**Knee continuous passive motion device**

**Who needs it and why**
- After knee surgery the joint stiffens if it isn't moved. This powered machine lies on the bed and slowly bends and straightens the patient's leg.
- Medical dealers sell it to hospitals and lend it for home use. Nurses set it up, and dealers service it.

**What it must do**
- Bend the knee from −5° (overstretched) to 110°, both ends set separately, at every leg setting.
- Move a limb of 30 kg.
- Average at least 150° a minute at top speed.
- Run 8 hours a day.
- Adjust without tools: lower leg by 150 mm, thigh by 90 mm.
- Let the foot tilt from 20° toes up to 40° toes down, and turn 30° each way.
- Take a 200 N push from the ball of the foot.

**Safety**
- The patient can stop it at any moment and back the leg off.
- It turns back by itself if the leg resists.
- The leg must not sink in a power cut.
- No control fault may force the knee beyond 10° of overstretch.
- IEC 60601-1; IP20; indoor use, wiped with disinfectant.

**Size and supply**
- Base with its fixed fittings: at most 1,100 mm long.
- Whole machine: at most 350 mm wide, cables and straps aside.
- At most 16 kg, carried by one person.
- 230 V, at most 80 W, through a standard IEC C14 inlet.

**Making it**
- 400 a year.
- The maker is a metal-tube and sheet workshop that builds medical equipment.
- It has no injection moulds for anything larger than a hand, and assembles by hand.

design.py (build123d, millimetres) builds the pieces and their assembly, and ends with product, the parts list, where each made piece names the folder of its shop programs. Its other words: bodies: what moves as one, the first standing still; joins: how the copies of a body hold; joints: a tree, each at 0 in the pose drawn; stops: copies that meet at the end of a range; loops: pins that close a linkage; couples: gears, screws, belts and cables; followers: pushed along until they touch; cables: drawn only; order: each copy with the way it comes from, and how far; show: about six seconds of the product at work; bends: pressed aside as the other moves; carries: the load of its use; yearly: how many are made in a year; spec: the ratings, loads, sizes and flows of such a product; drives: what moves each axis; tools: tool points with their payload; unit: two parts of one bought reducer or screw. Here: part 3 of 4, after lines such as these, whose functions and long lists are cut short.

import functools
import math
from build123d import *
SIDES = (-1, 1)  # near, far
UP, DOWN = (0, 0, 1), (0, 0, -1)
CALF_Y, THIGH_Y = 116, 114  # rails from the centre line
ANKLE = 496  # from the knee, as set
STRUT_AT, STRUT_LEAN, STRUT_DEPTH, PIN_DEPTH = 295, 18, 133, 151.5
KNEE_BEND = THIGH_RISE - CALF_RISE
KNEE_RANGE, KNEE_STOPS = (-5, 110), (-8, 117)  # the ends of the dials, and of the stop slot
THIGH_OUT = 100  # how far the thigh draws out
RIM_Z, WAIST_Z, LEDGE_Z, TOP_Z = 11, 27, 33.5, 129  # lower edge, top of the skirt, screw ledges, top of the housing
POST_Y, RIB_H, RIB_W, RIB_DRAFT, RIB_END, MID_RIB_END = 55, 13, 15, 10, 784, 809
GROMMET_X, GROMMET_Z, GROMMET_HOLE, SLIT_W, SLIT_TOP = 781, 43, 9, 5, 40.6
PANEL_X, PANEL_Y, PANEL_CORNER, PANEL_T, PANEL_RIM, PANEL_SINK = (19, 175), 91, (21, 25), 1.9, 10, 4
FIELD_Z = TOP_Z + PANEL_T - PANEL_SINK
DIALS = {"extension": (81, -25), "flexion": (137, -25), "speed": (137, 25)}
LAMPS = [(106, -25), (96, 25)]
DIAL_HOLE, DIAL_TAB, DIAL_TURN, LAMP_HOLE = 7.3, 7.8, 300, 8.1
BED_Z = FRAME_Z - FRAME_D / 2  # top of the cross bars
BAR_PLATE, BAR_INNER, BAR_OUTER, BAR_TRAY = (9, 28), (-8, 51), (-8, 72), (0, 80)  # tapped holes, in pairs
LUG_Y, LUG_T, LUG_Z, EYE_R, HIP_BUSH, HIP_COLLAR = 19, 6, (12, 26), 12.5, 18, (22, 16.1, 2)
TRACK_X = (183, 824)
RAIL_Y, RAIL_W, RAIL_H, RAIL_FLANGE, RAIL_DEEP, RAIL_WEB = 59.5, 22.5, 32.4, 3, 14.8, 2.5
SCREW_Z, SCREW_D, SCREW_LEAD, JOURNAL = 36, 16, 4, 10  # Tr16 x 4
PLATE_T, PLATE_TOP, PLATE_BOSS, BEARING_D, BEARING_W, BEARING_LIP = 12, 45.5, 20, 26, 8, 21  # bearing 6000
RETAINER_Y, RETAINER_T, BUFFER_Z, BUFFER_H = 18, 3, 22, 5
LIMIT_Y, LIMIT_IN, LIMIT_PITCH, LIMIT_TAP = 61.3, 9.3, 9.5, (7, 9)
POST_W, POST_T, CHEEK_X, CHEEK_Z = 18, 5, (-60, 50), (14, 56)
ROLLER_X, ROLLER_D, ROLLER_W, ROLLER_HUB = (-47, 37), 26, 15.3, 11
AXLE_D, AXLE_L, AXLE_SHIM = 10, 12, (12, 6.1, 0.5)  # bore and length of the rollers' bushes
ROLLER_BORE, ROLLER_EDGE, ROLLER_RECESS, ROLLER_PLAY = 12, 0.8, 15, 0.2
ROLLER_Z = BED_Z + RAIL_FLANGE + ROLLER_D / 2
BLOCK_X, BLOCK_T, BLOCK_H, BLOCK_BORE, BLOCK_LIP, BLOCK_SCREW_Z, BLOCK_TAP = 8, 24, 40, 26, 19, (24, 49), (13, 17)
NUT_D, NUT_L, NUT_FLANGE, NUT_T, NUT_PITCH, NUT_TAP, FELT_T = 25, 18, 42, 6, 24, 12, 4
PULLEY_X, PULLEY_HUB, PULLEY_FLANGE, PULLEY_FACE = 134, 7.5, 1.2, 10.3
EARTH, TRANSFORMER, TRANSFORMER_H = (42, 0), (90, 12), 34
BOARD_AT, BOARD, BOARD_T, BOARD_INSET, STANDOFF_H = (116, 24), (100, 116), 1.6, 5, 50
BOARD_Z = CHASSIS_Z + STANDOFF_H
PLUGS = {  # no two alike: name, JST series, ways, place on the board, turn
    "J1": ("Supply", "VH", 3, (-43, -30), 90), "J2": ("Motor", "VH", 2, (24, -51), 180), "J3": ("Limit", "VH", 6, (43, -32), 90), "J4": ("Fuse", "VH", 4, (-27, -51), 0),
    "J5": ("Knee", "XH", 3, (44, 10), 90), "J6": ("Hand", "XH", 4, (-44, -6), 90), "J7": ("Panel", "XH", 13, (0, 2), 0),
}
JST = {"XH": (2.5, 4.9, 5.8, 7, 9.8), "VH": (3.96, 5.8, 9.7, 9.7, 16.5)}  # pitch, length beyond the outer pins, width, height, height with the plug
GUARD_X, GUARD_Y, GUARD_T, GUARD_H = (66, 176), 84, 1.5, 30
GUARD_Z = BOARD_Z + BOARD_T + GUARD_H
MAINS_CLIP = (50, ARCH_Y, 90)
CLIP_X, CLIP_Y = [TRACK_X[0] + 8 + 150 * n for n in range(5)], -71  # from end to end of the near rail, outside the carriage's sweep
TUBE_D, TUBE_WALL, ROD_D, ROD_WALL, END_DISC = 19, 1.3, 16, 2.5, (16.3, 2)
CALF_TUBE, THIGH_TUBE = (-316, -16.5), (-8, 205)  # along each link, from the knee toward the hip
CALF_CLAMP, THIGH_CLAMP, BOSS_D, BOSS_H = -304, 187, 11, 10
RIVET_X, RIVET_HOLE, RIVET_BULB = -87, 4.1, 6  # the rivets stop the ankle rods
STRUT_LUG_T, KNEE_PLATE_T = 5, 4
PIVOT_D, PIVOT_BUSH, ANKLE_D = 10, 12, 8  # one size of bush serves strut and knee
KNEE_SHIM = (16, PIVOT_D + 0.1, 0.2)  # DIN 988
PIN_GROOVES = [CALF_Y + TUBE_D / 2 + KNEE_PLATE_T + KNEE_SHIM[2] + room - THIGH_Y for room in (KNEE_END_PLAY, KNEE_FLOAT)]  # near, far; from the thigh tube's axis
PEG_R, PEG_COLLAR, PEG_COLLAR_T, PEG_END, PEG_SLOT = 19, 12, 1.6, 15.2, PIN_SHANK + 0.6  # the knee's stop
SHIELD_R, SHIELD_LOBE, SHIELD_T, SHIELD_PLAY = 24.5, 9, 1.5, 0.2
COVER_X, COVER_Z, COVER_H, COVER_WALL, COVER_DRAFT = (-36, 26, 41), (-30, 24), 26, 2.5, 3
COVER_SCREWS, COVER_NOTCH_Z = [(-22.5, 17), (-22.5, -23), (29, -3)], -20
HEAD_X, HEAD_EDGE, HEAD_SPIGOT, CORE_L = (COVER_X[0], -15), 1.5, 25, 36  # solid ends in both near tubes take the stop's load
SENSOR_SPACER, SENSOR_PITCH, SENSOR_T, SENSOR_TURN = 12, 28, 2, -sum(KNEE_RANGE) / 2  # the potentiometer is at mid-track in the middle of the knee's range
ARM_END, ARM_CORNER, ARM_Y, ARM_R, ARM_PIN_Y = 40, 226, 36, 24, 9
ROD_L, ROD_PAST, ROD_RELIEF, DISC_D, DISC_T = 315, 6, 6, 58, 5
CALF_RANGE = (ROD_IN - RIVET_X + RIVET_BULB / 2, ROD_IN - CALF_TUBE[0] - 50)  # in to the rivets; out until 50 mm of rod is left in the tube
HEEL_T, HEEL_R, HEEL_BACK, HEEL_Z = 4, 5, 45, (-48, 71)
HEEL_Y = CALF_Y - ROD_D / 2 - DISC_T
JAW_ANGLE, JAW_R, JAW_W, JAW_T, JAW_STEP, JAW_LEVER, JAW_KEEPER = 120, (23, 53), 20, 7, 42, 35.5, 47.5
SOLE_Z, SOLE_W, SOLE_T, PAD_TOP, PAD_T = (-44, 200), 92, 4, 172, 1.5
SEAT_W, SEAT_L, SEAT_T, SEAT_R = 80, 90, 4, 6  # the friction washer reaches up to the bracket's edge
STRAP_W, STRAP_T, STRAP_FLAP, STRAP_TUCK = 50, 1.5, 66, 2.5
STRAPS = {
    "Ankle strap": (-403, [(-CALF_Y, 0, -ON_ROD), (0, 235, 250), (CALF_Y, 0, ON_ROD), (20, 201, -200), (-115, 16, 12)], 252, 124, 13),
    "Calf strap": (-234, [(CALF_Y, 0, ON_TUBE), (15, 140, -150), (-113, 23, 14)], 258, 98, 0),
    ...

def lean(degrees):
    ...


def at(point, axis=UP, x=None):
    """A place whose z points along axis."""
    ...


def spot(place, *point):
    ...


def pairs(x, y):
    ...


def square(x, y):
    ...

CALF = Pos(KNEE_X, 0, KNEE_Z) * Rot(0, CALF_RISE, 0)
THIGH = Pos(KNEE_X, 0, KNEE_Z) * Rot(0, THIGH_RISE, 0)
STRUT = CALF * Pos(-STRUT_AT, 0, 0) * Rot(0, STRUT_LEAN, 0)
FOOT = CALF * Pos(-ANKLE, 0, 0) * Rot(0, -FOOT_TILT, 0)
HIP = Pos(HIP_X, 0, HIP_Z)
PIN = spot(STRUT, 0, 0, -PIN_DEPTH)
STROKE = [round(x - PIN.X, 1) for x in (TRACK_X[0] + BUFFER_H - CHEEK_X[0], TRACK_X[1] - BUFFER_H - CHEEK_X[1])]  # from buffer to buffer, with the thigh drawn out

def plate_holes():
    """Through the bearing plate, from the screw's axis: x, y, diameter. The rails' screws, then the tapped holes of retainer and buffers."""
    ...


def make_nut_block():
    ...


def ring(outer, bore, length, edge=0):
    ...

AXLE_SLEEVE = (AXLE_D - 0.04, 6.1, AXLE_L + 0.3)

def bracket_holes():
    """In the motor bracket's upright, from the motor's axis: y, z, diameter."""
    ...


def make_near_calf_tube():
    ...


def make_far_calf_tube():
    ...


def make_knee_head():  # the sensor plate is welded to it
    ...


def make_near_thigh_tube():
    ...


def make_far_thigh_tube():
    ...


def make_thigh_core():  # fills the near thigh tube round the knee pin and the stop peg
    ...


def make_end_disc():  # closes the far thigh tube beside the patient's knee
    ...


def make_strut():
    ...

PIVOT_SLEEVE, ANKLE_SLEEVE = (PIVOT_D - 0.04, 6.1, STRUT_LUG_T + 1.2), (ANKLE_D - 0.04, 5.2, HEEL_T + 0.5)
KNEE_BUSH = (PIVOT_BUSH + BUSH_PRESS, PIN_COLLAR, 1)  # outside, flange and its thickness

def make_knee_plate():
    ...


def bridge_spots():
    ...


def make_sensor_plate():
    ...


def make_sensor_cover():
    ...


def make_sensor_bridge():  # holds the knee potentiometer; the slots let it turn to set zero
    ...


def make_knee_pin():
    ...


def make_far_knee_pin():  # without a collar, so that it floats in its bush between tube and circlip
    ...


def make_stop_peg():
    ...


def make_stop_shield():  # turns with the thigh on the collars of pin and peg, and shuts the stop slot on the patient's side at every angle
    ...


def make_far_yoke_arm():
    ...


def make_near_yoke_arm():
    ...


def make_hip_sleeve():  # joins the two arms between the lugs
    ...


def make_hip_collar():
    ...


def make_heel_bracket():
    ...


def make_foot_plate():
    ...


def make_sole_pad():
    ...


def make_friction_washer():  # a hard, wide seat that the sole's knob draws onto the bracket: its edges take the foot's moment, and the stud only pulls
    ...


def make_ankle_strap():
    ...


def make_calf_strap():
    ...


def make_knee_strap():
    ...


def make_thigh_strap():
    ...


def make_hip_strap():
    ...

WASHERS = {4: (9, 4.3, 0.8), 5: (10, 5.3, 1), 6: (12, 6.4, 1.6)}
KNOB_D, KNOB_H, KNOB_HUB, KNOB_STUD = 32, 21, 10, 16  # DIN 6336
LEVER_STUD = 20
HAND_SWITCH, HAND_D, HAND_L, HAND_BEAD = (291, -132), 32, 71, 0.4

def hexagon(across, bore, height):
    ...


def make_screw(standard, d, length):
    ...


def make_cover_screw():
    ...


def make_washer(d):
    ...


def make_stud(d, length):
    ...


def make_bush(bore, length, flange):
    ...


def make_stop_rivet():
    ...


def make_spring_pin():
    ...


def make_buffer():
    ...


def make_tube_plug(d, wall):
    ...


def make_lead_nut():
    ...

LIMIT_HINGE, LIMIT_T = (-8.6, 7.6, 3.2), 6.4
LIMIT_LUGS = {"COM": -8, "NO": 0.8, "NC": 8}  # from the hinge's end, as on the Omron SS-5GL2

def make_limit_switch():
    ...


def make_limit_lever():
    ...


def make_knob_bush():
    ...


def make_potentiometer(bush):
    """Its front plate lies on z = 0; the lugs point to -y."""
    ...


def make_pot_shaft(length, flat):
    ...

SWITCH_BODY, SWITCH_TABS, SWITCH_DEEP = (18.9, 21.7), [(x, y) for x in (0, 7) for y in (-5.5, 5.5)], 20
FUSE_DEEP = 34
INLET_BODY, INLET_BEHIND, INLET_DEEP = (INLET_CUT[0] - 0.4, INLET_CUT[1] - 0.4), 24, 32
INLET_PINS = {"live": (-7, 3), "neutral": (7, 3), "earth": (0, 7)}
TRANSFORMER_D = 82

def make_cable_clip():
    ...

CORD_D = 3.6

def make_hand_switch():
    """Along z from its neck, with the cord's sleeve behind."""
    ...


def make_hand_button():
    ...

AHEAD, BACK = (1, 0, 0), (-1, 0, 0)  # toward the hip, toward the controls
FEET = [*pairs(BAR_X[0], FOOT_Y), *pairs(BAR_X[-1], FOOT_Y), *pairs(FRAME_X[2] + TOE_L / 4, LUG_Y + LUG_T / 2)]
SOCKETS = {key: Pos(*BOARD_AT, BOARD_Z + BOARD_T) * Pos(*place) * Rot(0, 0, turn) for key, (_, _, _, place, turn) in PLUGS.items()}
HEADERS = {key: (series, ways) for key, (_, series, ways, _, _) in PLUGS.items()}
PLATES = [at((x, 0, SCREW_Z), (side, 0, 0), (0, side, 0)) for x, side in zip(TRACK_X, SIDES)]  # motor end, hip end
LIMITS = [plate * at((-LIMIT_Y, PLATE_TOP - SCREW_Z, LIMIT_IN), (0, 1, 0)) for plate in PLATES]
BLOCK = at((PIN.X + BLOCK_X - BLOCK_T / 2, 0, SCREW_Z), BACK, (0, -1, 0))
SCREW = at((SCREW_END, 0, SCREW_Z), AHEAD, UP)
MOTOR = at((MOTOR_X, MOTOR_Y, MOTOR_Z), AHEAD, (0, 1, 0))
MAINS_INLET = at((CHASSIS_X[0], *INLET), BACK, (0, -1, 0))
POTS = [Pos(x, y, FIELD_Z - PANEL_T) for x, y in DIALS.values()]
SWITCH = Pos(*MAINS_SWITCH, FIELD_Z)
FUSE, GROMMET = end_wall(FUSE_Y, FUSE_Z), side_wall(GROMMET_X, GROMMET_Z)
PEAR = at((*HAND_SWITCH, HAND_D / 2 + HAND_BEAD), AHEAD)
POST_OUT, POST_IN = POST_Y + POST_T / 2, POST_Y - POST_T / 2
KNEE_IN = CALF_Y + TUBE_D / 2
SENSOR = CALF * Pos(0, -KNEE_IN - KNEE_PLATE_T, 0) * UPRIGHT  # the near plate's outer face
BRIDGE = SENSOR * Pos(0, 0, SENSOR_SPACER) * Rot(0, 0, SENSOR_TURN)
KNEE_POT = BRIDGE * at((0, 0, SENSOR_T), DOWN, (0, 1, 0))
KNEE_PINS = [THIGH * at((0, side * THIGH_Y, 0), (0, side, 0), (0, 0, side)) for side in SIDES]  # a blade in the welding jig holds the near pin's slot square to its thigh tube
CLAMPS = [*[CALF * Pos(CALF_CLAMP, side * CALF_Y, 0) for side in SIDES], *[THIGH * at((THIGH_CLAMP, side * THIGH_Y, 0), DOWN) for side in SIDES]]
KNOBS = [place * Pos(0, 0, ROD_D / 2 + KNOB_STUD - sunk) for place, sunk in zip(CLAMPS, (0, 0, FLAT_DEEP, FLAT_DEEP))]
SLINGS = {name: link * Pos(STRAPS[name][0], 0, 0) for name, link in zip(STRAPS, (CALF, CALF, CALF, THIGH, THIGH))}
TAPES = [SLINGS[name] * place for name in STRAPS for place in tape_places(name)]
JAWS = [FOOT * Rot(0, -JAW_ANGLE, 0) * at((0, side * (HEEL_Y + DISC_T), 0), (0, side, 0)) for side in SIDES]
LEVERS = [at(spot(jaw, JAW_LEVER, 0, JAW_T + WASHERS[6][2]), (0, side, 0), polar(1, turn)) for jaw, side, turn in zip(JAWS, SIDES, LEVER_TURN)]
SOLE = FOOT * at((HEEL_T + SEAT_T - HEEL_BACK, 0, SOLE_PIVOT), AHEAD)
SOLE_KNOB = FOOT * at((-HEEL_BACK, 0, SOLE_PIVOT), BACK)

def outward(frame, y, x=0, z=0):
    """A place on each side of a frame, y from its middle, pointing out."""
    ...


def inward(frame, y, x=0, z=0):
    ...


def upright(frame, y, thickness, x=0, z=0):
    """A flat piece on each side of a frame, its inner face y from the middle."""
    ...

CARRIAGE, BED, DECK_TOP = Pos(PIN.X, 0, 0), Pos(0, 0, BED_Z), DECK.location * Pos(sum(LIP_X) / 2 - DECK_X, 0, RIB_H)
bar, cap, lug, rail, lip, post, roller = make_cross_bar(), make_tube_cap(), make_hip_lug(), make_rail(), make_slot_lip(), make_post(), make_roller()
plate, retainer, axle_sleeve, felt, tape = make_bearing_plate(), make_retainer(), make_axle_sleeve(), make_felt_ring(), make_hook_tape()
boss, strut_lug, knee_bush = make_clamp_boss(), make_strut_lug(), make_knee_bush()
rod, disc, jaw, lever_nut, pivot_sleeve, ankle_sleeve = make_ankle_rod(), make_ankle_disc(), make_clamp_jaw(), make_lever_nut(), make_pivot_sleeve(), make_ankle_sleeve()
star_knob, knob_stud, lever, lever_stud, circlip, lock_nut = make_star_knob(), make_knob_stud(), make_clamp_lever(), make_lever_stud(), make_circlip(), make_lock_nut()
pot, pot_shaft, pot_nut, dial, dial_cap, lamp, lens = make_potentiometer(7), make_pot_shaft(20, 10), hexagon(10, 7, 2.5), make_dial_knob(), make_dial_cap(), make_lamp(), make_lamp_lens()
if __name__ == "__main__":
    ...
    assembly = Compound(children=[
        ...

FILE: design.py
        *[place * Pos(x, y, PLATE_T) * make_screw("ISO4762", 4, 20) for place in PLATES for x, y, _ in plate_holes()[:4]],  # Rail screw
        *[place * at((side * BAR_PLATE[1], PLATE_TOP - SCREW_Z, PLATE_T / 2), (0, 1, 0)) * make_screw("ISO4762", 5, 40) for place in PLATES for side in SIDES],  # Plate screw
        *[place * at((side * POST_Y, BUFFER_Z - SCREW_Z, 0), DOWN) * make_buffer() for place in PLATES for side in SIDES],  # Buffer
        *[place * make_limit_switch() for place in LIMITS],  # Limit switch
        *[place * make_limit_lever() for place in LIMITS],  # Limit lever
        *[place * Pos(side * LIMIT_PITCH / 2, 0, LIMIT_T) * make_screw("ISO7045", 2, 12) for place in LIMITS for side in SIDES],  # Limit screw
        *[Pos(x, CLIP_Y, BED_Z + RAIL_H) * make_cable_clip() for x in CLIP_X],  # Cable clip
        BLOCK * make_nut_block(),  # Nut block
        BLOCK * make_lead_nut(),  # Lead nut
        BLOCK * Pos(0, 0, -NUT_L - FELT_T) * felt,  # Felt ring

        *[BLOCK * Pos(x, y, NUT_T) * make_screw("ISO4762", 4, 16) for x, y in square(NUT_PITCH / 2, NUT_PITCH / 2)],  # Nut screw
        *[place * post for place in upright(CARRIAGE, POST_IN, POST_T)],  # Post
        *[place * make_screw("ISO7380", 5, 16) for z in BLOCK_SCREW_Z for place in outward(CARRIAGE, POST_OUT, BLOCK_X, z)],  # Block screw
        *[place * roller for x in ROLLER_X for place in outward(CARRIAGE, POST_OUT + ROLLER_PLAY + 1, x, ROLLER_Z)],  # Roller
        *[place * make_bush(AXLE_D, AXLE_L, 18) for x in ROLLER_X for place in inward(CARRIAGE, POST_OUT + ROLLER_PLAY + 1, x, ROLLER_Z)],  # Roller bush
        *[place * axle_sleeve for x in ROLLER_X for place in outward(CARRIAGE, POST_OUT, x, ROLLER_Z)],  # Axle sleeve
        *[place * ring(*AXLE_SHIM) for x in ROLLER_X for place in outward(CARRIAGE, POST_OUT + AXLE_SLEEVE[2], x, ROLLER_Z)],  # Axle shim
        *[place * make_screw("ISO7380", 6, 25) for x in ROLLER_X for place in outward(CARRIAGE, POST_OUT + AXLE_SLEEVE[2] + AXLE_SHIM[2], x, ROLLER_Z)],  # Axle
        *[place * hexagon(10, 6, 5.2) for x in ROLLER_X for place in inward(CARRIAGE, POST_IN, x, ROLLER_Z)],  # Axle nut
        *[place * pivot_sleeve for place in outward(Pos(PIN), POST_OUT)],  # Pivot sleeve
        *[place * make_washer(6) for place in outward(Pos(PIN), POST_OUT + PIVOT_SLEEVE[2])],  # Pivot washer
        *[place * make_screw("ISO7380", 6, 20) for place in outward(Pos(PIN), POST_OUT + PIVOT_SLEEVE[2] + WASHERS[6][2])],  # Pivot screw
        *[place * lock_nut for place in inward(Pos(PIN), POST_IN)],  # Pivot nut
        HIP * at((0, 0, 0), (0, 1, 0), UP) * make_hip_sleeve(),  # Hip sleeve
        HIP * make_near_yoke_arm(),  # Near yoke arm
        HIP * make_far_yoke_arm(),  # Far yoke arm
        *[HIP * Pos(0, side * ARM_PIN_Y, -10) * make_spring_pin() for side in SIDES],  # Yoke pin
        *[place * make_hip_collar() for place in outward(HIP, LUG_Y + LUG_T + 0.5)],  # Hip collar
        THIGH * Pos(0, -THIGH_Y, 0) * make_near_thigh_tube(),  # Near thigh tube
        THIGH * Pos(0, THIGH_Y, 0) * make_far_thigh_tube(),  # Far thigh tube
        THIGH * at((THIGH_TUBE[0], -THIGH_Y, 0), AHEAD) * make_thigh_core(),  # Thigh core
        THIGH * at((THIGH_TUBE[0], THIGH_Y, 0), AHEAD) * make_end_disc(),  # End disc
        outward(THIGH, THIGH_Y, PEG_R)[0] * make_stop_peg(),  # Stop peg
        upright(THIGH, KNEE_IN - SHIELD_PLAY - SHIELD_T, SHIELD_T)[0] * make_stop_shield(),  # Stop shield
        KNEE_PINS[0] * make_knee_pin(),  # Knee pin
        KNEE_PINS[1] * make_far_knee_pin(),  # Far knee pin
        *[place * Pos(0, 0, groove - KNEE_SHIM[2]) * ring(*KNEE_SHIM) for place, groove in zip(KNEE_PINS, PIN_GROOVES)],  # Knee shim
        *[place * Pos(0, 0, groove) * circlip for place, groove in zip(KNEE_PINS, PIN_GROOVES)],  # Knee circlip
        CALF * Pos(0, -CALF_Y, 0) * make_near_calf_tube(),  # Near calf tube
        CALF * Pos(0, CALF_Y, 0) * make_far_calf_tube(),  # Far calf tube
        CALF * at((HEAD_X[0], -CALF_Y, 0), AHEAD) * make_knee_head(),  # Knee head
        CALF * at((CALF_TUBE[1], CALF_Y, 0), AHEAD) * make_tube_plug(TUBE_D, TUBE_WALL),  # Calf plug
        *[place * make_stop_rivet() for place in inward(CALF, CALF_Y - TUBE_D / 2, RIVET_X)],  # Stop rivet
        *[place * Pos(0, 0, TUBE_D / 2) * boss for place in CLAMPS],  # Clamp boss
        *[place * star_knob for place in KNOBS],  # Star knob
        *[place * knob_stud for place in KNOBS],  # Knob stud
        STRUT * make_strut(),  # Strut
        *[place * strut_lug for place in upright(STRUT, POST_OUT + 1, STRUT_LUG_T, z=-PIN_DEPTH)],  # Strut lug
        *[place * make_bush(PIVOT_D, STRUT_LUG_T, 18) for place in inward(Pos(PIN), POST_OUT + 1)],  # Pivot bush
        upright(CALF, KNEE_IN, KNEE_PLATE_T)[0] * make_sensor_plate(),  # Sensor plate
        upright(CALF, KNEE_IN, KNEE_PLATE_T)[1] * make_knee_plate(),  # Knee plate
        *[place * knee_bush for place in inward(CALF, KNEE_IN)],  # Knee bush
        *[SENSOR * Pos(x, y, 0) * ring(6, 3.2, SENSOR_SPACER) for x, y in bridge_spots()],  # Sensor spacer
        BRIDGE * make_sensor_bridge(),  # Sensor bridge
        *[SENSOR * Pos(x, y, SENSOR_SPACER + SENSOR_T) * make_screw("ISO7045", 3, 18) for x, y in bridge_spots()],  # Bridge screw
        KNEE_POT * make_potentiometer(6),  # Knee pot
        KNEE_POT * Rot(0, 0, KNEE_BEND + SENSOR_TURN) * make_pot_shaft(11, 4),  # Knee pot shaft
        KNEE_POT * Pos(0, 0, SENSOR_T) * pot_nut,  # Knee pot nut
        SENSOR * make_sensor_cover(),  # Sensor cover
        *[SENSOR * Pos(x, y, COVER_H) * make_cover_screw() for x, y in COVER_SCREWS],  # Cover screw
        *[CALF * at((-ANKLE - ROD_PAST, side * CALF_Y, 0), AHEAD, (0, -side, 0)) * rod for side in SIDES],  # Ankle rod
        *[CALF * at((-ANKLE - ROD_PAST, side * CALF_Y, 0), BACK) * make_tube_plug(ROD_D, ROD_WALL) for side in SIDES],  # Rod plug
        *[place * disc for place in outward(FOOT, HEEL_Y)],  # Ankle disc
        *[place * ankle_sleeve for place in inward(FOOT, HEEL_Y)],  # Ankle sleeve
        *[place * make_washer(5) for place in inward(FOOT, HEEL_Y - ANKLE_SLEEVE[2])],  # Ankle washer
        *[place * make_screw("ISO7380", 5, 12) for place in inward(FOOT, HEEL_Y - ANKLE_SLEEVE[2] - WASHERS[5][2])],  # Ankle screw
        FOOT * make_heel_bracket(),  # Heel bracket
        *[place * jaw for place in JAWS],  # Clamp jaw
        *[place * Pos(JAW_KEEPER, 0, JAW_T) * make_screw("ISO7045", 4, 16) for place in JAWS],  # Jaw screw
        *[place * at((JAW_LEVER, 0, -DISC_T - HEEL_T), DOWN) * lever_nut for place in JAWS],  # Lever nut
        *[place * Pos(JAW_LEVER, 0, JAW_T) * make_washer(6) for place in JAWS],  # Lever washer
        *[place * lever for place in LEVERS],  # Clamp lever
        *[place * lever_stud for place in LEVERS],  # Lever stud
        SOLE * Pos(0, 0, -SEAT_T) * make_friction_washer(),  # Friction washer
        SOLE * make_foot_plate(),  # Foot plate
        SOLE * Pos(0, 0, SOLE_T) * make_sole_pad(),  # Sole pad
        SOLE * at((0, 0, SOLE_T), DOWN) * make_stud(6, 20),  # Sole stud
        SOLE_KNOB * star_knob,  # Sole knob
        SOLE_KNOB * make_knob_bush(),  # Knob bush
        SLINGS["Ankle strap"] * make_ankle_strap(),  # Ankle strap
        SLINGS["Calf strap"] * make_calf_strap(),  # Calf strap
        SLINGS["Knee strap"] * make_knee_strap(),  # Knee strap
        SLINGS["Thigh strap"] * make_thigh_strap(),  # Thigh strap
        SLINGS["Hip strap"] * make_hip_strap(),  # Hip strap
        *[place * tape for place in TAPES],  # Hook tape
        PEAR * make_hand_switch(),  # Hand switch
        PEAR * make_hand_button(),  # Hand button
    ])


# ---------------------------------------------------------------- product

STEEL, HIGH_TENSILE, STAINLESS, ALUMINIUM, SHEET, ACETAL = "mild steel S235", "structural steel S355", "stainless steel 303", "aluminium 6061-T6", "aluminium 5052-H32", "acetal (POM)"
FLAME_RETARDANT, LAMINATE = "ABS V0", "phenolic laminate"  # shell, tray and panel are the fire enclosure of the mains parts
CREAM, GREY_CLOTH, BRIGHT = "#ece6d4 plastic", "#8d8c86 fabric", "zinc steel"
ACROSS = (0, 1, 0)
OUT = [(0, side, 0) for side in SIDES]  # near, far


def xyz(vector):
    return [round(value, 4) for value in Vector(vector)]


def way(frame, *direction):
    return xyz(spot(frame, *direction) - frame.position)


def copies(numbers, *names):
    """Copies by their count or by their numbers."""
    return [f"{name}-{n}" for name in names for n in (range(1, numbers + 1) if isinstance(numbers, int) else numbers)]


def one(*names):
    return copies(1, *names)


def made(material, finish, *names, **more):
    return {name: {"folder": name.lower().replace(" ", "_"), "material": material, "finish": finish, **more} for name in names}


def standard(size, *names, **more):
    return {name: {"bought": size, **more} for name in names}


def unit(sold_as, *parts):
    """The parts of one bought unit: name, material, finish, grams, and their threads if any."""
    return {name: {"bought": sold_as, "material": material, "finish": finish, "grams": grams, **({"threads": threads} if threads else {})} for name, material, finish, grams, *threads in parts}


def thread(male, d, pitch, z0, z1, x=0, y=0):
    return {"male": male, "d": d, "pitch": pitch, "from": [x, y, z0], "to": [x, y, z1]}


def set_thread(d, pitch, r0, r1):
    return {"male": False, "d": d, "pitch": pitch, "from": [r0, 0, PULLEY_HUB / 2], "to": [r1, 0, PULLEY_HUB / 2]}


def joined(how, firsts, seconds):
    """Copy with copy, or many with one."""
    return [[first, seconds[k % len(seconds)], how] for k, first in enumerate(firsts)]


def joint(name, kind, on, moves, point, axis, **more):
    return {"name": name, "type": kind, "on": on, "moves": moves, "at": xyz(point), "axis": xyz(axis), **more}


def between_straps(link, *names):
    return xyz(spot(link, sum(STRAPS[name][0] for name in names) / len(names), 0, 0))


def put(names, direction=None, travel=30):
    return {"put": names, **({"from": xyz(direction), "travel": travel} if direction is not None else {})}


def from_sides(names, travel=30, inside=False, numbers=2):
    """The near and the far copies of each name in turn, from outside or from between the sides."""
    return [put(copies(range(1 + k, numbers + 1, 2), name), OUT[1 - k if inside else k], travel) for name in names for k in (0, 1)]


def group(name, direction, travel, *steps):
    """Built aside, then put in."""
    return [{"group": name, "steps": list(steps)}, put(["@" + name], direction, travel)]


def along(edges, body="frame"):
    """Points and headings on a chain of lines and arcs."""
    return [[body, xyz(edge @ share), xyz(edge % share)] for edge in edges for share in ((0,) if edge.geom_type == GeomType.LINE else (0, 0.5))] + [[body, xyz(edges[-1] @ 1), xyz(edges[-1] % 1)]]


def route(d, *corners, body="frame"):
    """From corner to corner, in bends of a little over three diameters."""
    corners, edges = [Vector(corner) for corner in corners], []
    start = corners[0]
    for before, corner, after in zip(corners, corners[1:], corners[2:]):
        a, b = (corner - before).normalized(), (after - corner).normalized()
        reach = 3.4 * d * lean(a.get_angle(b) / 2)
        edges += [Edge.make_line(start, corner - a * reach), Edge.make_tangent_arc(corner - a * reach, a, corner + b * reach)]
        start = corner + b * reach
    return along([*edges, Edge.make_line(start, corners[-1])], body)


def laid(points, body=lambda k: "frame"):
    """Smoothly through the points."""
    return [[body(k), xyz(point), xyz((Vector(points[min(k + 1, len(points) - 1)]) - Vector(points[max(k - 1, 0)])).normalized())] for k, point in enumerate(points)]


def wire(d, colour, *corners):
    return {"d": d, "finish": colour + " rubber", "through": route(d, *corners)}


def socket(key, pin, rise):
    """The way down into one of the board's plugs, from so high above the board."""
    series, ways = HEADERS[key]
    x = (pin - (ways + 1) / 2) * JST[series][0]
    return spot(SOCKETS[key], x, 0, rise), spot(SOCKETS[key], x, 0, JST[series][4] - 1)


def coil():
    """The knee cable's turns, which close up as it hangs down to the floor and climbs back to the grommet."""
    spine, points, run = Edge.make_spline([Vector(point) for point in COIL_SPINE]), [], 0
    side = Vector(ACROSS)
    while run < spine.length:
        share = run / spine.length
        heading = spine % share
        side = (side - heading * side.dot(heading)).normalized()
        points.append(spine @ share + side.rotate(Axis((0, 0, 0), heading), 90 * len(points) + 180) * COIL_R)
        run += max(COIL_PITCH[1], COIL_PITCH[0] - run / 18) / 4
    return points


def floor_loops():
    """The hand switch's lead, lying in loops."""
    points = []
    for k in range(1, 6 * len(LOOPS) - 1):
        (x, y, r0), (x1, y1, r1) = LOOPS[k // 6], LOOPS[min(k // 6 + 1, len(LOOPS) - 1)]
        share, angle = k % 6 / 6, math.radians(90 + 60 * k)
        r = r0 + share * (r1 - r0)
        points.append((x + share * (x1 - x) + r * math.cos(angle), y + share * (y1 - y) + r * math.sin(angle), max(CORD_D / 2, 12 - k * 0.6)))
    return points


PIECES = {
    **made(FLAME_RETARDANT, CREAM, "Shell", "Tray"),
    **made(FLAME_RETARDANT, "black plastic", "Panel", "Panel tongue"),
    **made("ABS", CREAM, "Sensor cover"),
    **made("PC V0", "clear", "Board guard"),
    **made("TPE", "#e9dcc0 plastic", "Slot lip", flexible=True),
    **made(STEEL, "zinc steel", "Frame tube", "Cross bar", "Tube cap", "Hip lug", "Retainer", "Motor bracket", "Sensor bridge"),
    **made(STEEL, "chrome", "Post", "End disc", "Clamp boss", "Strut", "Strut lug", "Knee plate", "Sensor plate", "Near yoke arm", "Far yoke arm", "Hip collar", "Hip sleeve", "Ankle rod"),
    **made(STEEL, "dark grey chrome", "Ankle disc"),
    **made(HIGH_TENSILE, "chrome", "Near calf tube", "Far calf tube", "Near thigh tube", "Far thigh tube", "Knee pin", "Far knee pin", "Stop peg", "Knee head", "Thigh core"),
    **made(HIGH_TENSILE, "zinc steel", "Handle arch"),
    **made(HIGH_TENSILE, "blackened steel", "Clamp jaw"),
    **made(STAINLESS, "stainless steel", "Pivot sleeve", "Ankle sleeve", "Axle sleeve", "Lever nut"),
    **made("phosphor bronze", "bronze", "Knee bush"),
    **made(ALUMINIUM, "aluminium", "Bearing plate", "Nut block"),
    **made("aluminium 6063-T6", "aluminium", "Rail"),
    **made(SHEET, "aluminium", "Chassis", "Nose plate", "Foot plate"),
    **made(SHEET, "white paint", "Heel bracket"),
    **made(ACETAL, "white plastic", "Roller", "Stop shield"),
    **made(LAMINATE, "dark brown plastic", "Friction washer"),
    **made("felt", "grey felt", "Felt ring"),
    **made("fabric", GREY_CLOTH, "Sole pad", "Hook tape", *STRAPS, flexible=True),
    **made("FR4", "green", "Control board"),
    **standard("ISO7380 M4x6", "Tray screw"), **standard("ISO7380 M4x8", "Motor screw"), **standard("ISO7380 M5x8", "Chassis screw"), **standard("ISO7380 M5x10", "Mount screw"),
    **standard("ISO7380 M5x12", "Ankle screw"), **standard("ISO7380 M5x16", "Block screw"), **standard("ISO7380 M6x20", "Pivot screw", finish=BRIGHT), **standard("ISO7380 M6x25", "Axle"),
    **standard("ISO4762 M4x16", "Nut screw"), **standard("ISO4762 M4x20", "Rail screw"), **standard("ISO4762 M5x25", "Handle screw"), **standard("ISO4762 M5x40", "Plate screw", "Transformer screw"),
    **standard("ISO7045 M2x12", "Limit screw"), **standard("ISO7045 M3x8", "Guard screw", "Retainer screw"), **standard("ISO7045 M3x18", "Bridge screw"),
    **standard("ISO7045 M4x16", "Jaw screw", finish=BRIGHT), **standard("ISO10642 M3x8", "Inlet screw"), **standard("TAPPING 4.2x13", "Shell screw", "Arch screw", finish=BRIGHT),
    **standard("ISO4026 M4x5", "Motor set screw"), **standard("ISO4026 M5x10", "Pulley set screw"), **standard("ISO4032 M4", "Earth nut"), **standard("ISO4032 M6", "Axle nut"), **standard("ISO7040 M6", "Pivot nut"),
    **standard("ISO7089 M4", "Shell washer", finish=BRIGHT), **standard("ISO7089 M5", "Transformer washer", "Ankle washer"), **standard("ISO7089 M6", "Pivot washer", "Lever washer"),
    **standard("CLINCH M3", "Inlet nut"), **standard("CLINCH M5", "Transformer nut", "Handle nut"), **standard("STUD M3x8", "Standoff stud"),
    **standard("STUD M4x10", "Earth stud"), **standard("STUD M6x20", "Sole stud"), **standard("FOOT 20x3.2", "Rubber foot"), **standard("BEARING 6000", "Bearing outer ring", "Bearing inner ring"),
    **unit("planetary gear motor 42 mm, 24 V, 420 rpm, 0.8 N m", ("Motor", "zinc steel", "grey zinc steel", 340), ("Motor shaft", "steel C45", "steel", 11.8),
           ("Gearbox", "steel and zinc", "steel", 290.5, *[thread(False, 4, 0.7, 0, -8, round(y, 3), round(z, 3)) for y, z, _ in bracket_holes()[1:]])),
    **unit("rolled lead screw Tr16 x 4 with machined ends and flanged bronze nut", ("Lead screw", "steel C45", "steel", 790), ("Lead nut", "phosphor bronze", "bronze", 115)),
    **unit("timing pulley HTD 3M, 24 teeth, 9 mm belt, bore 8", ("Motor pulley", "aluminium 6061", "aluminium", 14.3, set_thread(4, 0.7, 4, 8))),
    **unit("timing pulley HTD 3M, 40 teeth, 9 mm belt, bore 10", ("Screw pulley", "aluminium 6061", "aluminium", 45.7, set_thread(5, 0.8, 5, 14))),
    **unit("toothed belt HTD 225-3M-9", ("Belt", "rubber", "black rubber", 4.4)),
    **unit("shim ring 6 x 12 x 0.5, steel, DIN 988", ("Axle shim", "steel", "steel", 0.33)),
    **unit("shaft circlip DIN 471 10 x 1, groove 9.6 x 1.1", ("Screw circlip", "spring steel", "blackened steel", 0.43), ("Knee circlip", "spring steel", "blackened steel", 0.43)),
    **unit("shim ring 10 x 16 x 0.2, steel, DIN 988", ("Knee shim", "steel", "steel", 0.19)),
    **unit("toothed lock washer DIN 6798 A, M4", ("Earth washer", "spring steel", "zinc steel", 0.12)),
    **unit("toothed lock washer DIN 6798 A, M5", *[(name, "spring steel", "zinc steel", 0.24) for name in ("Chassis washer", "Mount washer")]),
    **unit("spring pin ISO 8752 4 x 20", ("Yoke pin", "spring steel", "blackened steel", 1.2)),
    **unit("flanged plain bush 16 x 18 x 6, flange 24, plastic", ("Hip bush", "filled pa6 with solid lubricant", "dark grey plastic", 0.75)),
    **unit("flanged plain bush 10 x 12 x 5, flange 18, plastic", ("Pivot bush", "filled pa6 with solid lubricant", "dark grey plastic", 0.45)),
    **unit("flanged composite bush 10 x 12 x 12, flange 18", ("Roller bush", "mild steel strip with sintered bronze and PTFE lining", "tin-plated steel", 4.2)),
    **unit(f"rubber stop buffer dia. 10 x {BUFFER_H} high, M4 x 10 stud", ("Buffer", "rubber", "black rubber", 1.9, thread(True, 4, 0.7, 0, -10))),
    **unit("rubber grommet for a 9 mm hole, 9 x 4, 2.5 mm panel", ("Cable grommet", "rubber", "black rubber", 0.7)),
    **unit("steel blind rivet 4 x 6, as set", ("Stop rivet", "mild steel", "zinc steel", 1.1)),
    **unit("ribbed end plug for tube dia. 16 x 1-3", ("Rod plug", "ldpe", "black plastic", 0.8)),
    **unit("ribbed end plug for tube dia. 19 x 1-2", ("Calf plug", "ldpe", "black plastic", 1.3)),
    **unit("cable tie 2.5 x 100, nylon, 80 N", ("Cord grip", "pa66", "white plastic", 0.3)),
    **unit("star grip DIN 6336, 32 mm, with M6 x 16 stud", ("Star knob", "pa6, glass-filled", "black plastic", 9), ("Knob stud", "zinc steel", "zinc steel", 6.6, thread(True, 6, 1, 0, -KNOB_STUD))),
    **unit("star grip DIN 6336, 32 mm, with M6 bush", ("Sole knob", "pa6, glass-filled", "black plastic", 9), ("Knob bush", "zinc steel", "zinc steel", 1.3, thread(False, 6, 1, 0, 12))),
    **unit("zinc clamping lever, 45 mm, stud M6 x 20, with slotted cap screw", ("Clamp lever", "zinc die casting", "black paint", 26), ("Lever stud", "mild steel", "blackened steel", 10.1, thread(True, 6, 1, 0, -LEVER_STUD))),
    **unit("bridge handle, 117 mm between holes, for M5 screws", ("Handle", "pa6, glass-filled", "black plastic", 66)),
    **unit("nylon cheese head screw M4 x 30, slotted", ("Cover screw", "pa6", "white plastic", 0.55, thread(True, 4, 0.7, 0, -30))),
    **unit("round spacer M3 x 12, bore 3.2, outside 6, nylon", ("Sensor spacer", "pa6", "white plastic", 0.28)),
    **unit("brass hexagon spacer M3 x 50, tapped at both ends", ("Standoff", "brass", "brass", 10.2, thread(False, 3, 0.5, 0, 8), thread(False, 3, 0.5, STANDOFF_H, STANDOFF_H - 8))),
    **unit("brass hexagon spacer M3 x 30, with a 6 mm stud", ("Guard spacer", "brass", "brass", 6.5, thread(True, 3, 0.5, 0, -6), thread(False, 3, 0.5, GUARD_H, GUARD_H - 8))),
    **unit("self-adhesive nylon cable clip 16 x 18", *[(name, "pa6", "white plastic", 0.6) for name in ("Cable clip", "Mains clip")]),
    **unit("rubber insulating boot for a fused C14 inlet", ("Inlet boot", "rubber", "black rubber", 6)),
    **unit("rubber insulating boot for a 19 x 22 rocker switch", ("Switch boot", "rubber", "black rubber", 2.5)),
    **unit("rotary potentiometer 16 mm, 10k linear, D shaft 20, M7", ("Dial pot", "zinc steel", "zinc steel", 6.5, thread(True, 7, 0.75, 1, 7)), ("Dial shaft", "aluminium", "aluminium", 1.6)),
    **unit("long-life rotary potentiometer 16 mm, conductive plastic, 10k linear, D shaft 11, M7", ("Knee pot", "zinc steel", "zinc steel", 6.3, thread(True, 7, 0.75, 1, 6)), ("Knee pot shaft", "stainless steel", "stainless steel", 2.6)),
    **unit("panel nut M7 x 0.75", *[(name, "brass", "nickel", 0.8, thread(False, 7, 0.75, 0, 2.5)) for name in ("Dial nut", "Knee pot nut")]),
    **unit("fluted control knob 21 mm for a 6 mm D shaft, with coloured cap", ("Dial knob", "pa6", "#d4d4d0 plastic", 5), ("Green cap", "pa6", "#2f7d66 plastic", 0.8), ("Orange cap", "pa6", "#e8a060 plastic", 0.8)),
    **unit("LED lamp in a black 8 mm bezel, 12 V DC, yellow", ("Run lamp", "pa6", "black plastic", 1.6, thread(True, 8, 0.75, 0, -16)), ("Yellow lens", "pc", "#b8b030 plastic", 0.1)),
    **unit("LED lamp in a black 8 mm bezel, 12 V DC, red", ("Fault lamp", "pa6", "black plastic", 1.6, thread(True, 8, 0.75, 0, -16)), ("Red lens", "pc", "#8c1c18 plastic", 0.1)),
    **unit("panel nut M8 x 0.75", ("Lamp nut", "brass", "nickel", 1.8, thread(False, 8, 0.75, 0, 3))),
    **unit("lit rocker switch with splash hood, cut-out 19.4 x 22, 2-pole, 6 A, 230 V", ("Mains switch", "pa66", "black plastic", 5.6), ("Rocker", "pc", "#12a58a plastic", 1.8), ("Switch hood", "silicone", "clear", 0.7)),
    **unit("panel fuse holder 5 x 20, 250 V, with fuse T 3.15 A", ("Fuse holder", "pbt", "black plastic", 7, thread(True, 12, 1, 0, -10))),
    **unit("panel nut M12 x 1", ("Fuse holder nut", "pa6", "black plastic", 0.3, thread(False, 12, 1, 0, 3))),
    **unit("IEC appliance inlet C14, 10 A, with a drawer for two fuses T 0.5 A, one in each pole, screwed, 4.8 mm tabs", ("Mains inlet", "pa6", "black plastic", 20)),
    **unit("toroidal medical isolating transformer 230 V to 20 V, 63 VA, potted centre, with thermal fuse", ("Transformer", "electrical steel and copper", "dark grey plastic", 880)),
    **unit("brass cable gland M12 x 1.5, cable 3 to 6.5 mm, IP68", ("Gland", "brass", "nickel", 14.8, thread(True, 12, 1.5, 0, -6))),
    **unit("gland locknut M12 x 1.5", ("Gland nut", "brass", "nickel", 1.5, thread(False, 12, 1.5, 0, 2.8))),
    **unit("crimp ring terminal M4, 0.5-1.5 mm2", ("Earth terminal", "copper, tinned", "tin", 0.8)),
    **unit("roller-lever microswitch 20 x 10, changeover, 5 A, with solder lugs COM, NO, NC from the hinge", ("Limit switch", "pbt", "black plastic", 1.6), ("Limit lever", "stainless steel 301", "stainless steel", 0.25)),
    **unit("pear push-button hand switch, momentary changeover, 24 V 1 A", ("Hand switch", "abs", "black plastic", 34), ("Hand button", "brass", "nickel", 3)),
}

for name, series, ways, _, _ in PLUGS.values():
    grams = round(0.04 * JST[series][0] ** 2 * ways / 2, 1)
    PIECES |= unit(f"keyed connector JST {series}, {ways} ways, shrouded socket and plug", *[(f"{name} {part}", "pa66", "white plastic", grams) for part in ("socket", "plug")])
for name in ("Belt", "Cable grommet", "Rod plug", "Calf plug", "Cord grip", "Inlet boot", "Switch boot"):
    PIECES[name]["flexible"] = True
PIECES["Stop rivet"]["set"] = True

CALF_TUBES, THIGH_TUBES, YOKE_ARMS = one("Near calf tube", "Far calf tube"), one("Near thigh tube", "Far thigh tube"), one("Near yoke arm", "Far yoke arm")
HINGE_PINS = one("Knee pin", "Far knee pin")
BODIES = {
    "frame": [],
    "motor shaft": one("Motor shaft", "Motor pulley", "Motor set screw"),
    "screw": one("Lead screw", "Screw pulley", "Pulley set screw", "Screw circlip") + copies(2, "Bearing inner ring"),
    "carriage": one("Nut block", "Lead nut", "Felt ring") + copies(2, "Post", "Pivot sleeve", "Pivot washer", "Pivot screw", "Pivot nut") + copies(4, "Nut screw", "Block screw", "Axle", "Axle sleeve", "Axle shim", "Axle nut"),
    **{f"roller {n}": copies((n,), "Roller", "Roller bush") for n in (1, 2, 3, 4)},
    "yoke": one("Hip sleeve") + YOKE_ARMS + copies(2, "Yoke pin", "Hip collar"),
    "thigh": THIGH_TUBES + HINGE_PINS + one("Thigh core", "End disc", "Stop peg", "Stop shield", "Thigh strap", "Hip strap", "Knee pot shaft") + copies(2, "Knee shim", "Knee circlip")
    + copies((3, 4), "Clamp boss", "Star knob", "Knob stud") + copies(range(7, 11), "Hook tape"),
    "calf": one("Strut", "Knee head", "Calf plug", "Sensor plate", "Knee plate", "Sensor bridge", "Knee pot", "Knee pot nut", "Sensor cover", "Calf strap", "Knee strap") + copies(3, "Cover screw")
    + CALF_TUBES + copies(2, "Stop rivet", "Clamp boss", "Star knob", "Knob stud", "Strut lug", "Pivot bush", "Knee bush", "Sensor spacer", "Bridge screw") + copies(range(3, 7), "Hook tape"),
    "strap": one("Ankle strap") + copies(2, "Hook tape"),
    "ankle": copies(2, "Ankle rod", "Rod plug", "Ankle disc", "Ankle sleeve", "Ankle washer", "Ankle screw"),
    "heel": one("Heel bracket") + copies(2, "Clamp jaw", "Jaw screw", "Lever nut", "Lever washer", "Clamp lever", "Lever stud"),
    "sole": one("Foot plate", "Sole pad", "Sole stud", "Sole knob", "Knob bush", "Friction washer"),
    **{f"{name} knob": copies((n,), "Dial shaft", "Dial knob") + [cap] for n, (name, cap) in enumerate(zip(DIALS, copies(2, "Green cap") + one("Orange cap")), 1)},
    "rocker": one("Rocker"),
    "button": one("Hand button"),
    **{f"limit lever {n}": [f"Limit lever-{n}"] for n in (1, 2)},
}

# The set screws, the axle nuts, the ankle screws and the screws of motor, nut and carriage are locked with medium threadlocker
JOINS = [
    *joined("weld", copies(4, "Cross bar") + copies(2, "Tube cap", "Hip lug"), one("Frame tube")),
    *joined("weld", copies(4, "Clamp boss"), CALF_TUBES + THIGH_TUBES),
    *joined("weld", CALF_TUBES + copies(2, "Strut lug"), one("Strut")),
    *joined("weld", one("Knee head", "Knee plate"), CALF_TUBES),
    *joined("weld", one("Sensor plate"), one("Knee head")),
    *joined("weld", HINGE_PINS + one("Thigh core", "End disc", "Stop peg"), THIGH_TUBES),
    *joined("weld", copies(2, "Ankle disc", "Hip collar"), copies(2, "Ankle rod") + YOKE_ARMS),
    *joined("press", copies(4, "Roller bush"), copies(4, "Roller")),  # the flange is trapped between roller and post
    *joined("press", one("Calf plug", "Inlet boot", "Switch boot"), one("Far calf tube", "Mains inlet", "Mains switch")),
    *joined("press", copies(2, "Hip bush", "Pivot bush", "Knee bush", "Rod plug"), copies(2, "Hip lug", "Strut lug") + one("Sensor plate", "Knee plate") + copies(2, "Ankle rod")),
    *joined("press", copies(2, "Inlet nut") + copies(4, "Standoff stud") + one("Transformer nut", "Earth stud"), one("Chassis")),
    *joined("press", copies(2, "Handle nut"), one("Handle arch")),
    *joined("press", copies(2, "Lever nut"), one("Heel bracket")),
    *joined("press", copies(2, "Yoke pin"), one("Hip sleeve")),
    *joined("press", copies(2, "Yoke pin"), YOKE_ARMS),
    *joined("press", copies(2, "Bearing outer ring"), copies(2, "Bearing plate")),  # a push fit, clamped by the retainer
    *joined("press", copies(2, "Bearing inner ring"), one("Lead screw")),  # push fits: between shoulder and circlip at the motor end, free to float at the hip end
    *joined("press", copies(3, "Dial knob"), copies(3, "Dial shaft")),
    *joined("press", one("Sole stud", "Yellow lens", "Red lens"), one("Foot plate", "Run lamp", "Fault lamp")),
    *joined("stake", copies(2, "Stop rivet"), CALF_TUBES),  # blind rivets, set by their own mandrels
    *joined("snap", one("Screw circlip") + copies(2, "Knee circlip"), one("Lead screw") + HINGE_PINS),
    *joined("snap", one("Mains switch", "Cable grommet"), one("Panel", "Shell")),
    *joined("glue", copies(4, "Slot lip") + one("Nose plate"), one("Shell")),
    *joined("glue", one("Panel tongue"), one("Panel")),
    *joined("glue", copies(len(FEET), "Rubber foot"), one("Tray")),
    *joined("glue", copies(len(CLIP_X), "Cable clip"), one("Rail")),
    *joined("glue", one("Mains clip", "Sole pad", "Friction washer"), one("Handle arch", "Foot plate", "Foot plate")),
    *joined("solder", [f"{name} socket-1" for name, *_ in PLUGS.values()], one("Control board")),
    *joined("sew", copies(len(TAPES), "Hook tape"), [f"{name}-1" for name in STRAPS for end in ("flap", "tail")]),
    *joined("tie", one(*STRAPS)[1:], [*CALF_TUBES[::-1], THIGH_TUBES[0], THIGH_TUBES[0]]),  # each loop is shut by the hook tape on its flap, and slides on its rail
]

STRAP_SLIDE = (STRAPS["Ankle strap"][0] + STRAP_W / 2 - CALF_TUBE[0], STRAPS["Ankle strap"][0] - STRAP_W / 2 + ANKLE - DISC_D / 2)  # from the calf tubes to the discs

JOINTS = [
    joint("travel", "slide", "frame", "carriage", (PIN.X, 0, SCREW_Z), AHEAD, range=list(STROKE), after={"thigh length": THIGH_OUT}),
    joint("screw", "hinge", "frame", "screw", SCREW.position, AHEAD),
    joint("motor", "hinge", "frame", "motor shaft", MOTOR.position, AHEAD),
    *[joint(f"roller {n}", "hinge", "carriage", f"roller {n}", (PIN.X + x, y, ROLLER_Z), ACROSS) for n, (x, y) in enumerate([point for x in ROLLER_X for point in pairs(x, POST_OUT + ROLLER_W / 2)], 1)],
    joint("hip", "hinge", "frame", "yoke", HIP.position, ACROSS, range=[-22, 84]),
    joint("thigh length", "slide", "yoke", "thigh", spot(THIGH, THIGH_CLAMP, 0, 0), way(THIGH, *BACK), range=[0, THIGH_OUT], holds_by=["Knob stud-3", "Near yoke arm-1"]),
    joint("knee", "hinge", "thigh", "calf", CALF.position, (0, -1, 0), range=[KNEE_STOPS[0] - KNEE_BEND, 92]),
    joint("calf length", "slide", "calf", "ankle", spot(CALF, CALF_CLAMP, 0, 0), way(CALF, *BACK), range=list(CALF_RANGE), after={"ankle strap": STRAP_SLIDE[1]}, comes_out=True, holds_by=["Knob stud-1", "Ankle rod-1"]),
    joint("ankle strap", "slide", "ankle", "strap", spot(CALF, STRAPS["Ankle strap"][0], -CALF_Y, 0), way(CALF, *BACK), range=list(STRAP_SLIDE), holds_by=one("Ankle strap", "Ankle rod")),
    joint("foot tilt", "hinge", "ankle", "heel", FOOT.position, ACROSS, range=[-169.5, 105.5], holds_by=["Clamp jaw-1", "Ankle disc-1"]),
    joint("foot turn", "hinge", "heel", "sole", SOLE.position, way(FOOT, *AHEAD), range=[-44, 44], holds_by=["Friction washer-1", "Heel bracket-1"]),
    *[joint(name, "hinge", "frame", f"{name} knob", place.position, DOWN, range=[-DIAL_TURN / 2, DIAL_TURN / 2], holds_by=copies((n,), "Dial shaft", "Dial pot")) for n, (name, place) in enumerate(zip(DIALS, POTS), 1)],
    joint("mains", "hinge", "frame", "rocker", spot(SWITCH, 0, 0, 1.5), ACROSS, range=[0, 20], holds_by=one("Rocker", "Mains switch")),
    joint("hand switch", "slide", "frame", "button", spot(PEAR, 0, 0, HAND_L), BACK, range=[0, 3], holds_by=one("Hand button", "Hand switch")),
    *[joint(f"limit {n}", "hinge", "frame", f"limit lever {n}", spot(place, *LIMIT_HINGE), DOWN, range=[0, 10.5]) for n, place in enumerate(LIMITS, 1)],
]


def plate_steps(n):
    """A bearing plate, built up and slid onto the screw's end."""
    out, both = (BACK, AHEAD)[n - 1], (2 * n - 1, 2 * n)
    return [*group(f"plate {n}", out, 45, put(copies((n,), "Bearing plate")), put(copies((n,), "Bearing outer ring", "Bearing inner ring"), out), put(copies((n,), "Retainer"), out), put(copies(both, "Retainer screw"), out),
                   put(copies(both, "Buffer"), -Vector(out)), put(copies((n,), "Limit switch", "Limit lever"), UP), put(copies(both, "Limit screw"), UP)),
            put(copies(range(4 * n - 3, 4 * n + 1), "Rail screw"), out)]


def roller_steps(n):
    out = OUT[(n - 1) % 2]
    return group(f"roller {n}", out, 30, put(copies((n,), "Roller")), put(copies((n,), "Roller bush"), -Vector(out)))


def rod_steps(n):
    return group(f"rod {n}", OUT[n - 1], 30, put(copies((n,), "Ankle rod")), put(copies((n,), "Ankle disc"), OUT[2 - n]), put(copies((n,), "Rod plug"), way(CALF, *BACK)))


def arm_steps(n):
    return group(f"arm {n}", OUT[n - 1], 40, put([YOKE_ARMS[n - 1]]), put(copies((n,), "Hip collar"), OUT[2 - n]))


def strap_steps(n, name):
    tapes = [put(copies((2 * n - 1,), "Hook tape"), way(SLINGS[name], *AHEAD), STRAP_W), put(copies((2 * n,), "Hook tape"), way(SLINGS[name], *AHEAD), STRAP_W)]
    return [{"group": name.lower(), "steps": [put(one(name)), *tapes]}, {"put": ["@" + name.lower()], "in_place": "tied"}]


def thigh_steps(n):
    return group(f"thigh {n}", OUT[2 - n], 40, put([THIGH_TUBES[n - 1]]), put(copies((n + 2,), "Clamp boss"), way(THIGH, *DOWN)), put(one(("Thigh core", "End disc")[n - 1]), way(THIGH, *BACK), 40),
                 put([HINGE_PINS[n - 1]] + one("Stop peg") * (n == 1), OUT[n - 1]))


ORDER = [
    put(one("Frame tube")), put(copies(4, "Cross bar"), DOWN), put(copies(2, "Tube cap"), BACK), put(copies(2, "Hip lug"), AHEAD), *from_sides(["Hip bush"], 12, inside=True),
    *group("chassis", UP, 90,
           put(one("Chassis")), put(copies(4, "Standoff stud") + one("Transformer nut", "Earth stud"), DOWN), put(copies(2, "Inlet nut"), AHEAD), put(one("Mains inlet", "Gland"), BACK, 40), put(copies(2, "Inlet screw"), BACK),
           put(one("Gland nut", "Inlet boot"), AHEAD), *[put(one(name), UP) for name in ("Earth washer", "Earth terminal", "Earth nut")], put(copies(4, "Standoff"), UP),
           *[put(one(name), UP, 50) for name in ("Transformer", "Transformer washer", "Transformer screw")]),
    put(copies(3, "Chassis washer"), UP), put(copies(3, "Chassis screw"), UP),
    *group("drive", UP, 90,
           put(one("Lead screw", "Lead nut")), put(one("Felt ring"), AHEAD, 450), put(one("Nut block"), AHEAD, 450), put(copies(4, "Nut screw"), BACK), *from_sides(["Post"]),
           *from_sides(["Block screw"], numbers=4), *[step for n in (1, 2, 3, 4) for step in roller_steps(n)], *from_sides(["Axle sleeve", "Axle shim", "Axle"], numbers=4),
           *from_sides(["Axle nut"], 14, inside=True, numbers=4),
           *from_sides(["Rail"]), *plate_steps(1), *plate_steps(2), put(one("Screw circlip"), BACK), put(one("Screw pulley"), BACK), put(one("Pulley set screw"), UP), put(copies(len(CLIP_X), "Cable clip"), UP)),
    put(copies(4, "Plate screw"), UP, 50),
    *group("motor", UP, 90,
           put(one("Motor bracket")), put(one("Motor", "Gearbox", "Motor shaft"), BACK), put(copies(4, "Motor screw"), AHEAD), put(one("Motor pulley"), AHEAD), put(one("Motor set screw"), UP)),
    {"put": one("Belt"), "in_place": "wound"},  # it is endless: it is slipped over the pulleys with the bracket slid in, and the bracket is drawn out before its screws are driven
    put(copies(2, "Mount washer"), UP), put(copies(2, "Mount screw"), UP),
    *group("board", UP, 30, put(one("Control board")), *[put(one(f"{name} socket", f"{name} plug"), UP) for name, *_ in PLUGS.values()]),
    put(copies(4, "Guard spacer"), UP), put(one("Board guard"), UP), put(copies(4, "Guard screw"), UP),
    *group("arch", UP, 110, put(one("Handle arch")), put(copies(2, "Handle nut"), DOWN), put(one("Mains clip"), OUT[0])), put(copies(4, "Arch screw"), UP),
    put(one("Tray"), DOWN), put(copies(8, "Tray screw") + copies(len(FEET), "Rubber foot"), DOWN),
    {"group": "cover", "steps": [
        put(one("Shell")), put(copies((1, 3), "Slot lip") + one("Nose plate"), UP), put(copies((2, 4), "Slot lip"), UP), put(one("Fuse holder"), way(FUSE, *UP), 45), put(one("Fuse holder nut"), way(FUSE, *DOWN), 40),
        put(one("Cable grommet"), way(GROMMET, *UP)), {"put": one("Cord grip"), "in_place": "tied"}]},
    {"put": ["@cover"], "path": [[0, 0, 30], [-12, 0, 0], [0, 0, 140]]},  # the fuse holder is wired on the bench; its plug is passed under the arch to J4 before the shell comes down
    put(copies(6, "Shell washer"), UP), put(copies(6, "Shell screw"), UP),
    {"group": "panel", "steps": [
        put(one("Panel")), put(one("Panel tongue"), DOWN), put(copies(3, "Dial pot", "Dial shaft"), DOWN), put(copies(3, "Dial nut"), UP), put(copies(3, "Dial knob") + copies(2, "Green cap") + one("Orange cap"), UP),
        put(one("Run lamp", "Yellow lens", "Fault lamp", "Red lens", "Mains switch", "Rocker", "Switch hood"), UP), put(copies(2, "Lamp nut") + one("Switch boot"), DOWN)]},
    {"put": ["@panel"], "turn": {"at": [PANEL_X[1], 0, TOP_Z], "axis": list(ACROSS), "angle": 2.5}, "path": [[-7, 0, 0], [0, 0, 60]]},
    put(one("Handle"), UP), put(copies(2, "Handle screw"), UP, 45),
    put(one("Hip sleeve"), AHEAD), *arm_steps(1), *arm_steps(2), put(copies(2, "Yoke pin"), UP),
    *group("cradle", way(THIGH, *BACK), 175,
           put(one("Strut")), put(copies(2, "Strut lug"), way(STRUT, *DOWN)), put(CALF_TUBES, way(CALF, *UP)), put(copies(2, "Clamp boss"), way(CALF, *UP)), put(one("Knee head"), way(CALF, *AHEAD)),
           put(one("Sensor plate"), OUT[0]), put(one("Knee plate"), OUT[1]), put(one("Calf plug"), way(CALF, *AHEAD)), *from_sides(["Stop rivet", "Pivot bush", "Knee bush"], inside=True),
           {"put": one("Stop shield"), "path": [[0, KNEE_BUSH[2], 0], way(CALF, 30, 0, 0)]},  # slid in under the head's nose and dropped on the bush's flange
           *thigh_steps(1), *thigh_steps(2), *from_sides(["Knee shim", "Knee circlip"])),
    *from_sides(["Pivot sleeve", "Pivot washer", "Pivot screw"], 25), *from_sides(["Pivot nut"], inside=True),
    put(copies(2, "Sensor spacer"), OUT[0]),
    *group("sensor", OUT[0], 30, put(one("Sensor bridge")), put(one("Knee pot", "Knee pot shaft"), OUT[0]), put(one("Knee pot nut"), OUT[1])),
    put(copies(2, "Bridge screw"), OUT[0]), put(one("Sensor cover"), OUT[0]), put(copies(3, "Cover screw"), OUT[0], 35),
    *group("foot support", way(CALF, *BACK), 175,
           put(one("Heel bracket")), *from_sides(["Lever nut"], inside=True), *rod_steps(1), *rod_steps(2), *from_sides(["Ankle sleeve", "Ankle washer", "Ankle screw"], inside=True), *from_sides(["Clamp jaw", "Jaw screw", "Lever washer"]),
           *[put(copies((n,), "Clamp lever", "Lever stud"), OUT[n - 1]) for n in (1, 2)],
           *group("sole", way(FOOT, *AHEAD), 30, put(one("Foot plate")), put(one("Sole stud"), way(FOOT, *AHEAD)), put(one("Sole pad"), way(FOOT, *AHEAD)), put(one("Friction washer"), way(FOOT, *BACK))),
           put(one("Sole knob", "Knob bush"), way(FOOT, *BACK))),
    put(copies(2, "Star knob", "Knob stud"), way(CALF, *UP), 20), put(copies((3, 4), "Star knob", "Knob stud"), way(THIGH, *DOWN), 14),
    *[step for n, name in enumerate(STRAPS, 1) for step in strap_steps(n, name)], put(one("Hand switch", "Hand button"), UP),
]

MAINS_D, CORE_D, LEAD_D, SIGNAL_D, COIL_R, COIL_PITCH = 2.6, 2.2, 1.8, 1.3, 6.5, (20, 9.5)
COIL_SPINE = [(724, -134, 188), (727, -135, 165), (733, -136, 138), (749, -138, 114), (774, -140, 90), (803, -143, 70), (819, -143, 63), (834, -143, 56), (845, -144, 63), (844, -149, 74), (833, -154, 79),
              (825, -160, 73), (829, -164, 60), (838, -167, 44), (849, -174, 16), (848, -160, 9), (841, -148, 24), (829, -132, 45), (804, -122, 54), (786, -119, 56), (775, -118, 55)]
LOOPS = [(246, -197, 60), (252, -196, 64), (245, -194, 52), (248, -198, 58)]  # x, y, radius
RAIL_TOP, RISER_X = BED_Z + RAIL_H + 3.7, TRACK_X[0] - PLATE_T - 1  # what lies on the rail rises to the board only behind the bearing plate
INLET_TABS = {name: spot(MAINS_INLET, x, y + 2.4, 2 - INLET_DEEP) for name, (x, y) in INLET_PINS.items()}
MAINS_TABS = [spot(SWITCH, x, y, (3 if x == 0 else 0) - SWITCH_DEEP) for x, y in SWITCH_TABS]
FUSE_TABS = [spot(FUSE, 0, y, -FUSE_DEEP) for y in (-3, 3)]
MOTOR_TABS = [spot(MOTOR, x, 1.9, -112) for x in (-13.8, 13.8)]
LIMIT_TABS = [[spot(place, LIMIT_LUGS[lug], -8, LIMIT_T / 2 + 1.6) for lug in ("COM", "NC", "NO")] for place in LIMITS]  # to the reversing relay, the motor and the overload input
POT_TABS = [[spot(place, x, -17.5, -3.55) for x in (-5, 0, 5)] for place in POTS]
LAMP_TABS = [[Vector(x + 1.6 * side, y - 0.6, FIELD_Z - 20) for side in SIDES] for x, y in LAMPS]
FUSE_LOOP = (18, 50, 24)  # the slack of the fuse's leads: its two runs in x, and how far it reaches in y
LOOP_Y, LOOP_Z = -68, GUARD_Z + 4  # the panel's leads lie on the guard in a loop that lets the panel be lifted and unplugged


def winding(degrees, z, out=0):
    """A lead on the transformer's rim."""
    return (Pos(*TRANSFORMER, z) * Rot(0, 0, degrees) * Pos(TRANSFORMER_D / 2 + out, 0, 0)).position


def to_switch(k):
    """One of the four mains cores: up through the clip on the arch, and along the far side to the switch."""
    x, y, z, tab = MAINS_CLIP[0] + (k - 1.5) * MAINS_D, MAINS_CLIP[1] - 3.7, 114 - k * MAINS_D, MAINS_TABS[k]
    return (x, y, MAINS_CLIP[2] - 14), (x, y, z), (104 - 6 * (k % 2 == 0), y, z), tab - (25, 0, 4 * (k > 1)), *[tab - (12, 0, 4)] * (k > 1), tab


def fuse_lead(k, pin):
    """From the holder in the shell, in a loop under the arch, and down through the guard. It is long enough to stay plugged while the shell is lifted off."""
    tab, x, z, plug = FUSE_TABS[k], 52 + 5 * k, GUARD_Z + 5.5 + 2.6 * k, socket("J4", pin, GUARD_H + 5.5 + 2.6 * k)
    return wire(CORE_D, "red", tab, (x, tab.Y, tab.Z), (x, tab.Y, z), (FUSE_LOOP[0], tab.Y, z), (FUSE_LOOP[0], FUSE_LOOP[2], z), (*FUSE_LOOP[1:], z), (FUSE_LOOP[1], plug[0].Y, z), *plug)


def track_lead(k, lane):
    """From the switch at the hip end, through every clip on the rail, to the limit plug."""
    tab, x, y, plug = LIMIT_TABS[1][k], RISER_X + 2 * k, CLIP_Y + 0.3 + 1.9 * lane, socket("J3", 1 + k, 24)
    return wire(LEAD_D, "grey", tab, tab + (0, 0, 7.5), (TRACK_X[1], y, tab.Z + 7.5), (CLIP_X[-1] + 12, y, RAIL_TOP), (x, y, RAIL_TOP), (x, y, 76), (x + 4, plug[0].Y, plug[0].Z), *plug)


def panel_leads():
    """Extension dial, fault lamp, run lamp, flexion dial and speed dial, in the order of the panel plug's pins."""
    extension, flexion, speed = POT_TABS
    ways = [[(tab.X, LOOP_Y, tab.Z), tab] for tab in extension + LAMP_TABS[1] + LAMP_TABS[0] + flexion]
    ways += [[(tab.X, LOOP_Y + 10, tab.Z - 10), tab - (0, 18, 10), tab - (0, 8, 0), tab] for tab in speed]
    colours = 3 * ["green"] + 2 * ["red"] + 2 * ["yellow"] + 3 * ["white"] + 3 * ["orange"]
    leads = []
    for pin, (colour, way) in enumerate(zip(colours, ways), 1):
        z = LOOP_Z + 1.5 * (colour == "orange")  # the speed dial's leads cross over the flexion dial's
        top, plug = socket("J7", pin, z - BOARD_Z - BOARD_T)
        past_window = [(top.X, LOOP_Y + 20, z)] * (way[0][0] < top.X)  # clear of the fuse's plug
        leads.append(wire(SIGNAL_D, colour, plug, top, *past_window, (*way[0][:2], z - 0.5), *way))
    return leads


def knee_cable():
    turns, inside = coil(), route(CORD_D, spot(KNEE_POT, 0, -17.5, -3.55), spot(SENSOR, -24, 4, 15), body="calf")[:1]
    box = laid([spot(SENSOR, -24, -4, 13), spot(SENSOR, -29, -13, 5), spot(SENSOR, COVER_X[0] + 2, COVER_NOTCH_Z, CORD_D / 2), spot(SENSOR, COVER_X[0] - 4, COVER_NOTCH_Z, CORD_D / 2), *turns, spot(GROMMET, 0, 0, 9)],
               lambda k: "calf" if k < 12 else "thigh" if k < 56 else "frame")
    y, z, plug = CLIP_Y - 3.2, RAIL_TOP + 0.5, socket("J5", 2, 24)
    base = route(CORD_D, spot(GROMMET, 0, 0, 3), spot(GROMMET, 0, 0, -18), (GROMMET_X - 32, -86, 32), (GROMMET_X - 56, -85, RAIL_TOP + 1), (GROMMET_X - 84, y, z),
                 (RISER_X + 4, y, z), (RISER_X + 10, y, plug[0].Z), (RISER_X + 16, plug[0].Y, plug[0].Z), *plug)
    return {"d": CORD_D, "finish": "black rubber", "through": inside + box + base}
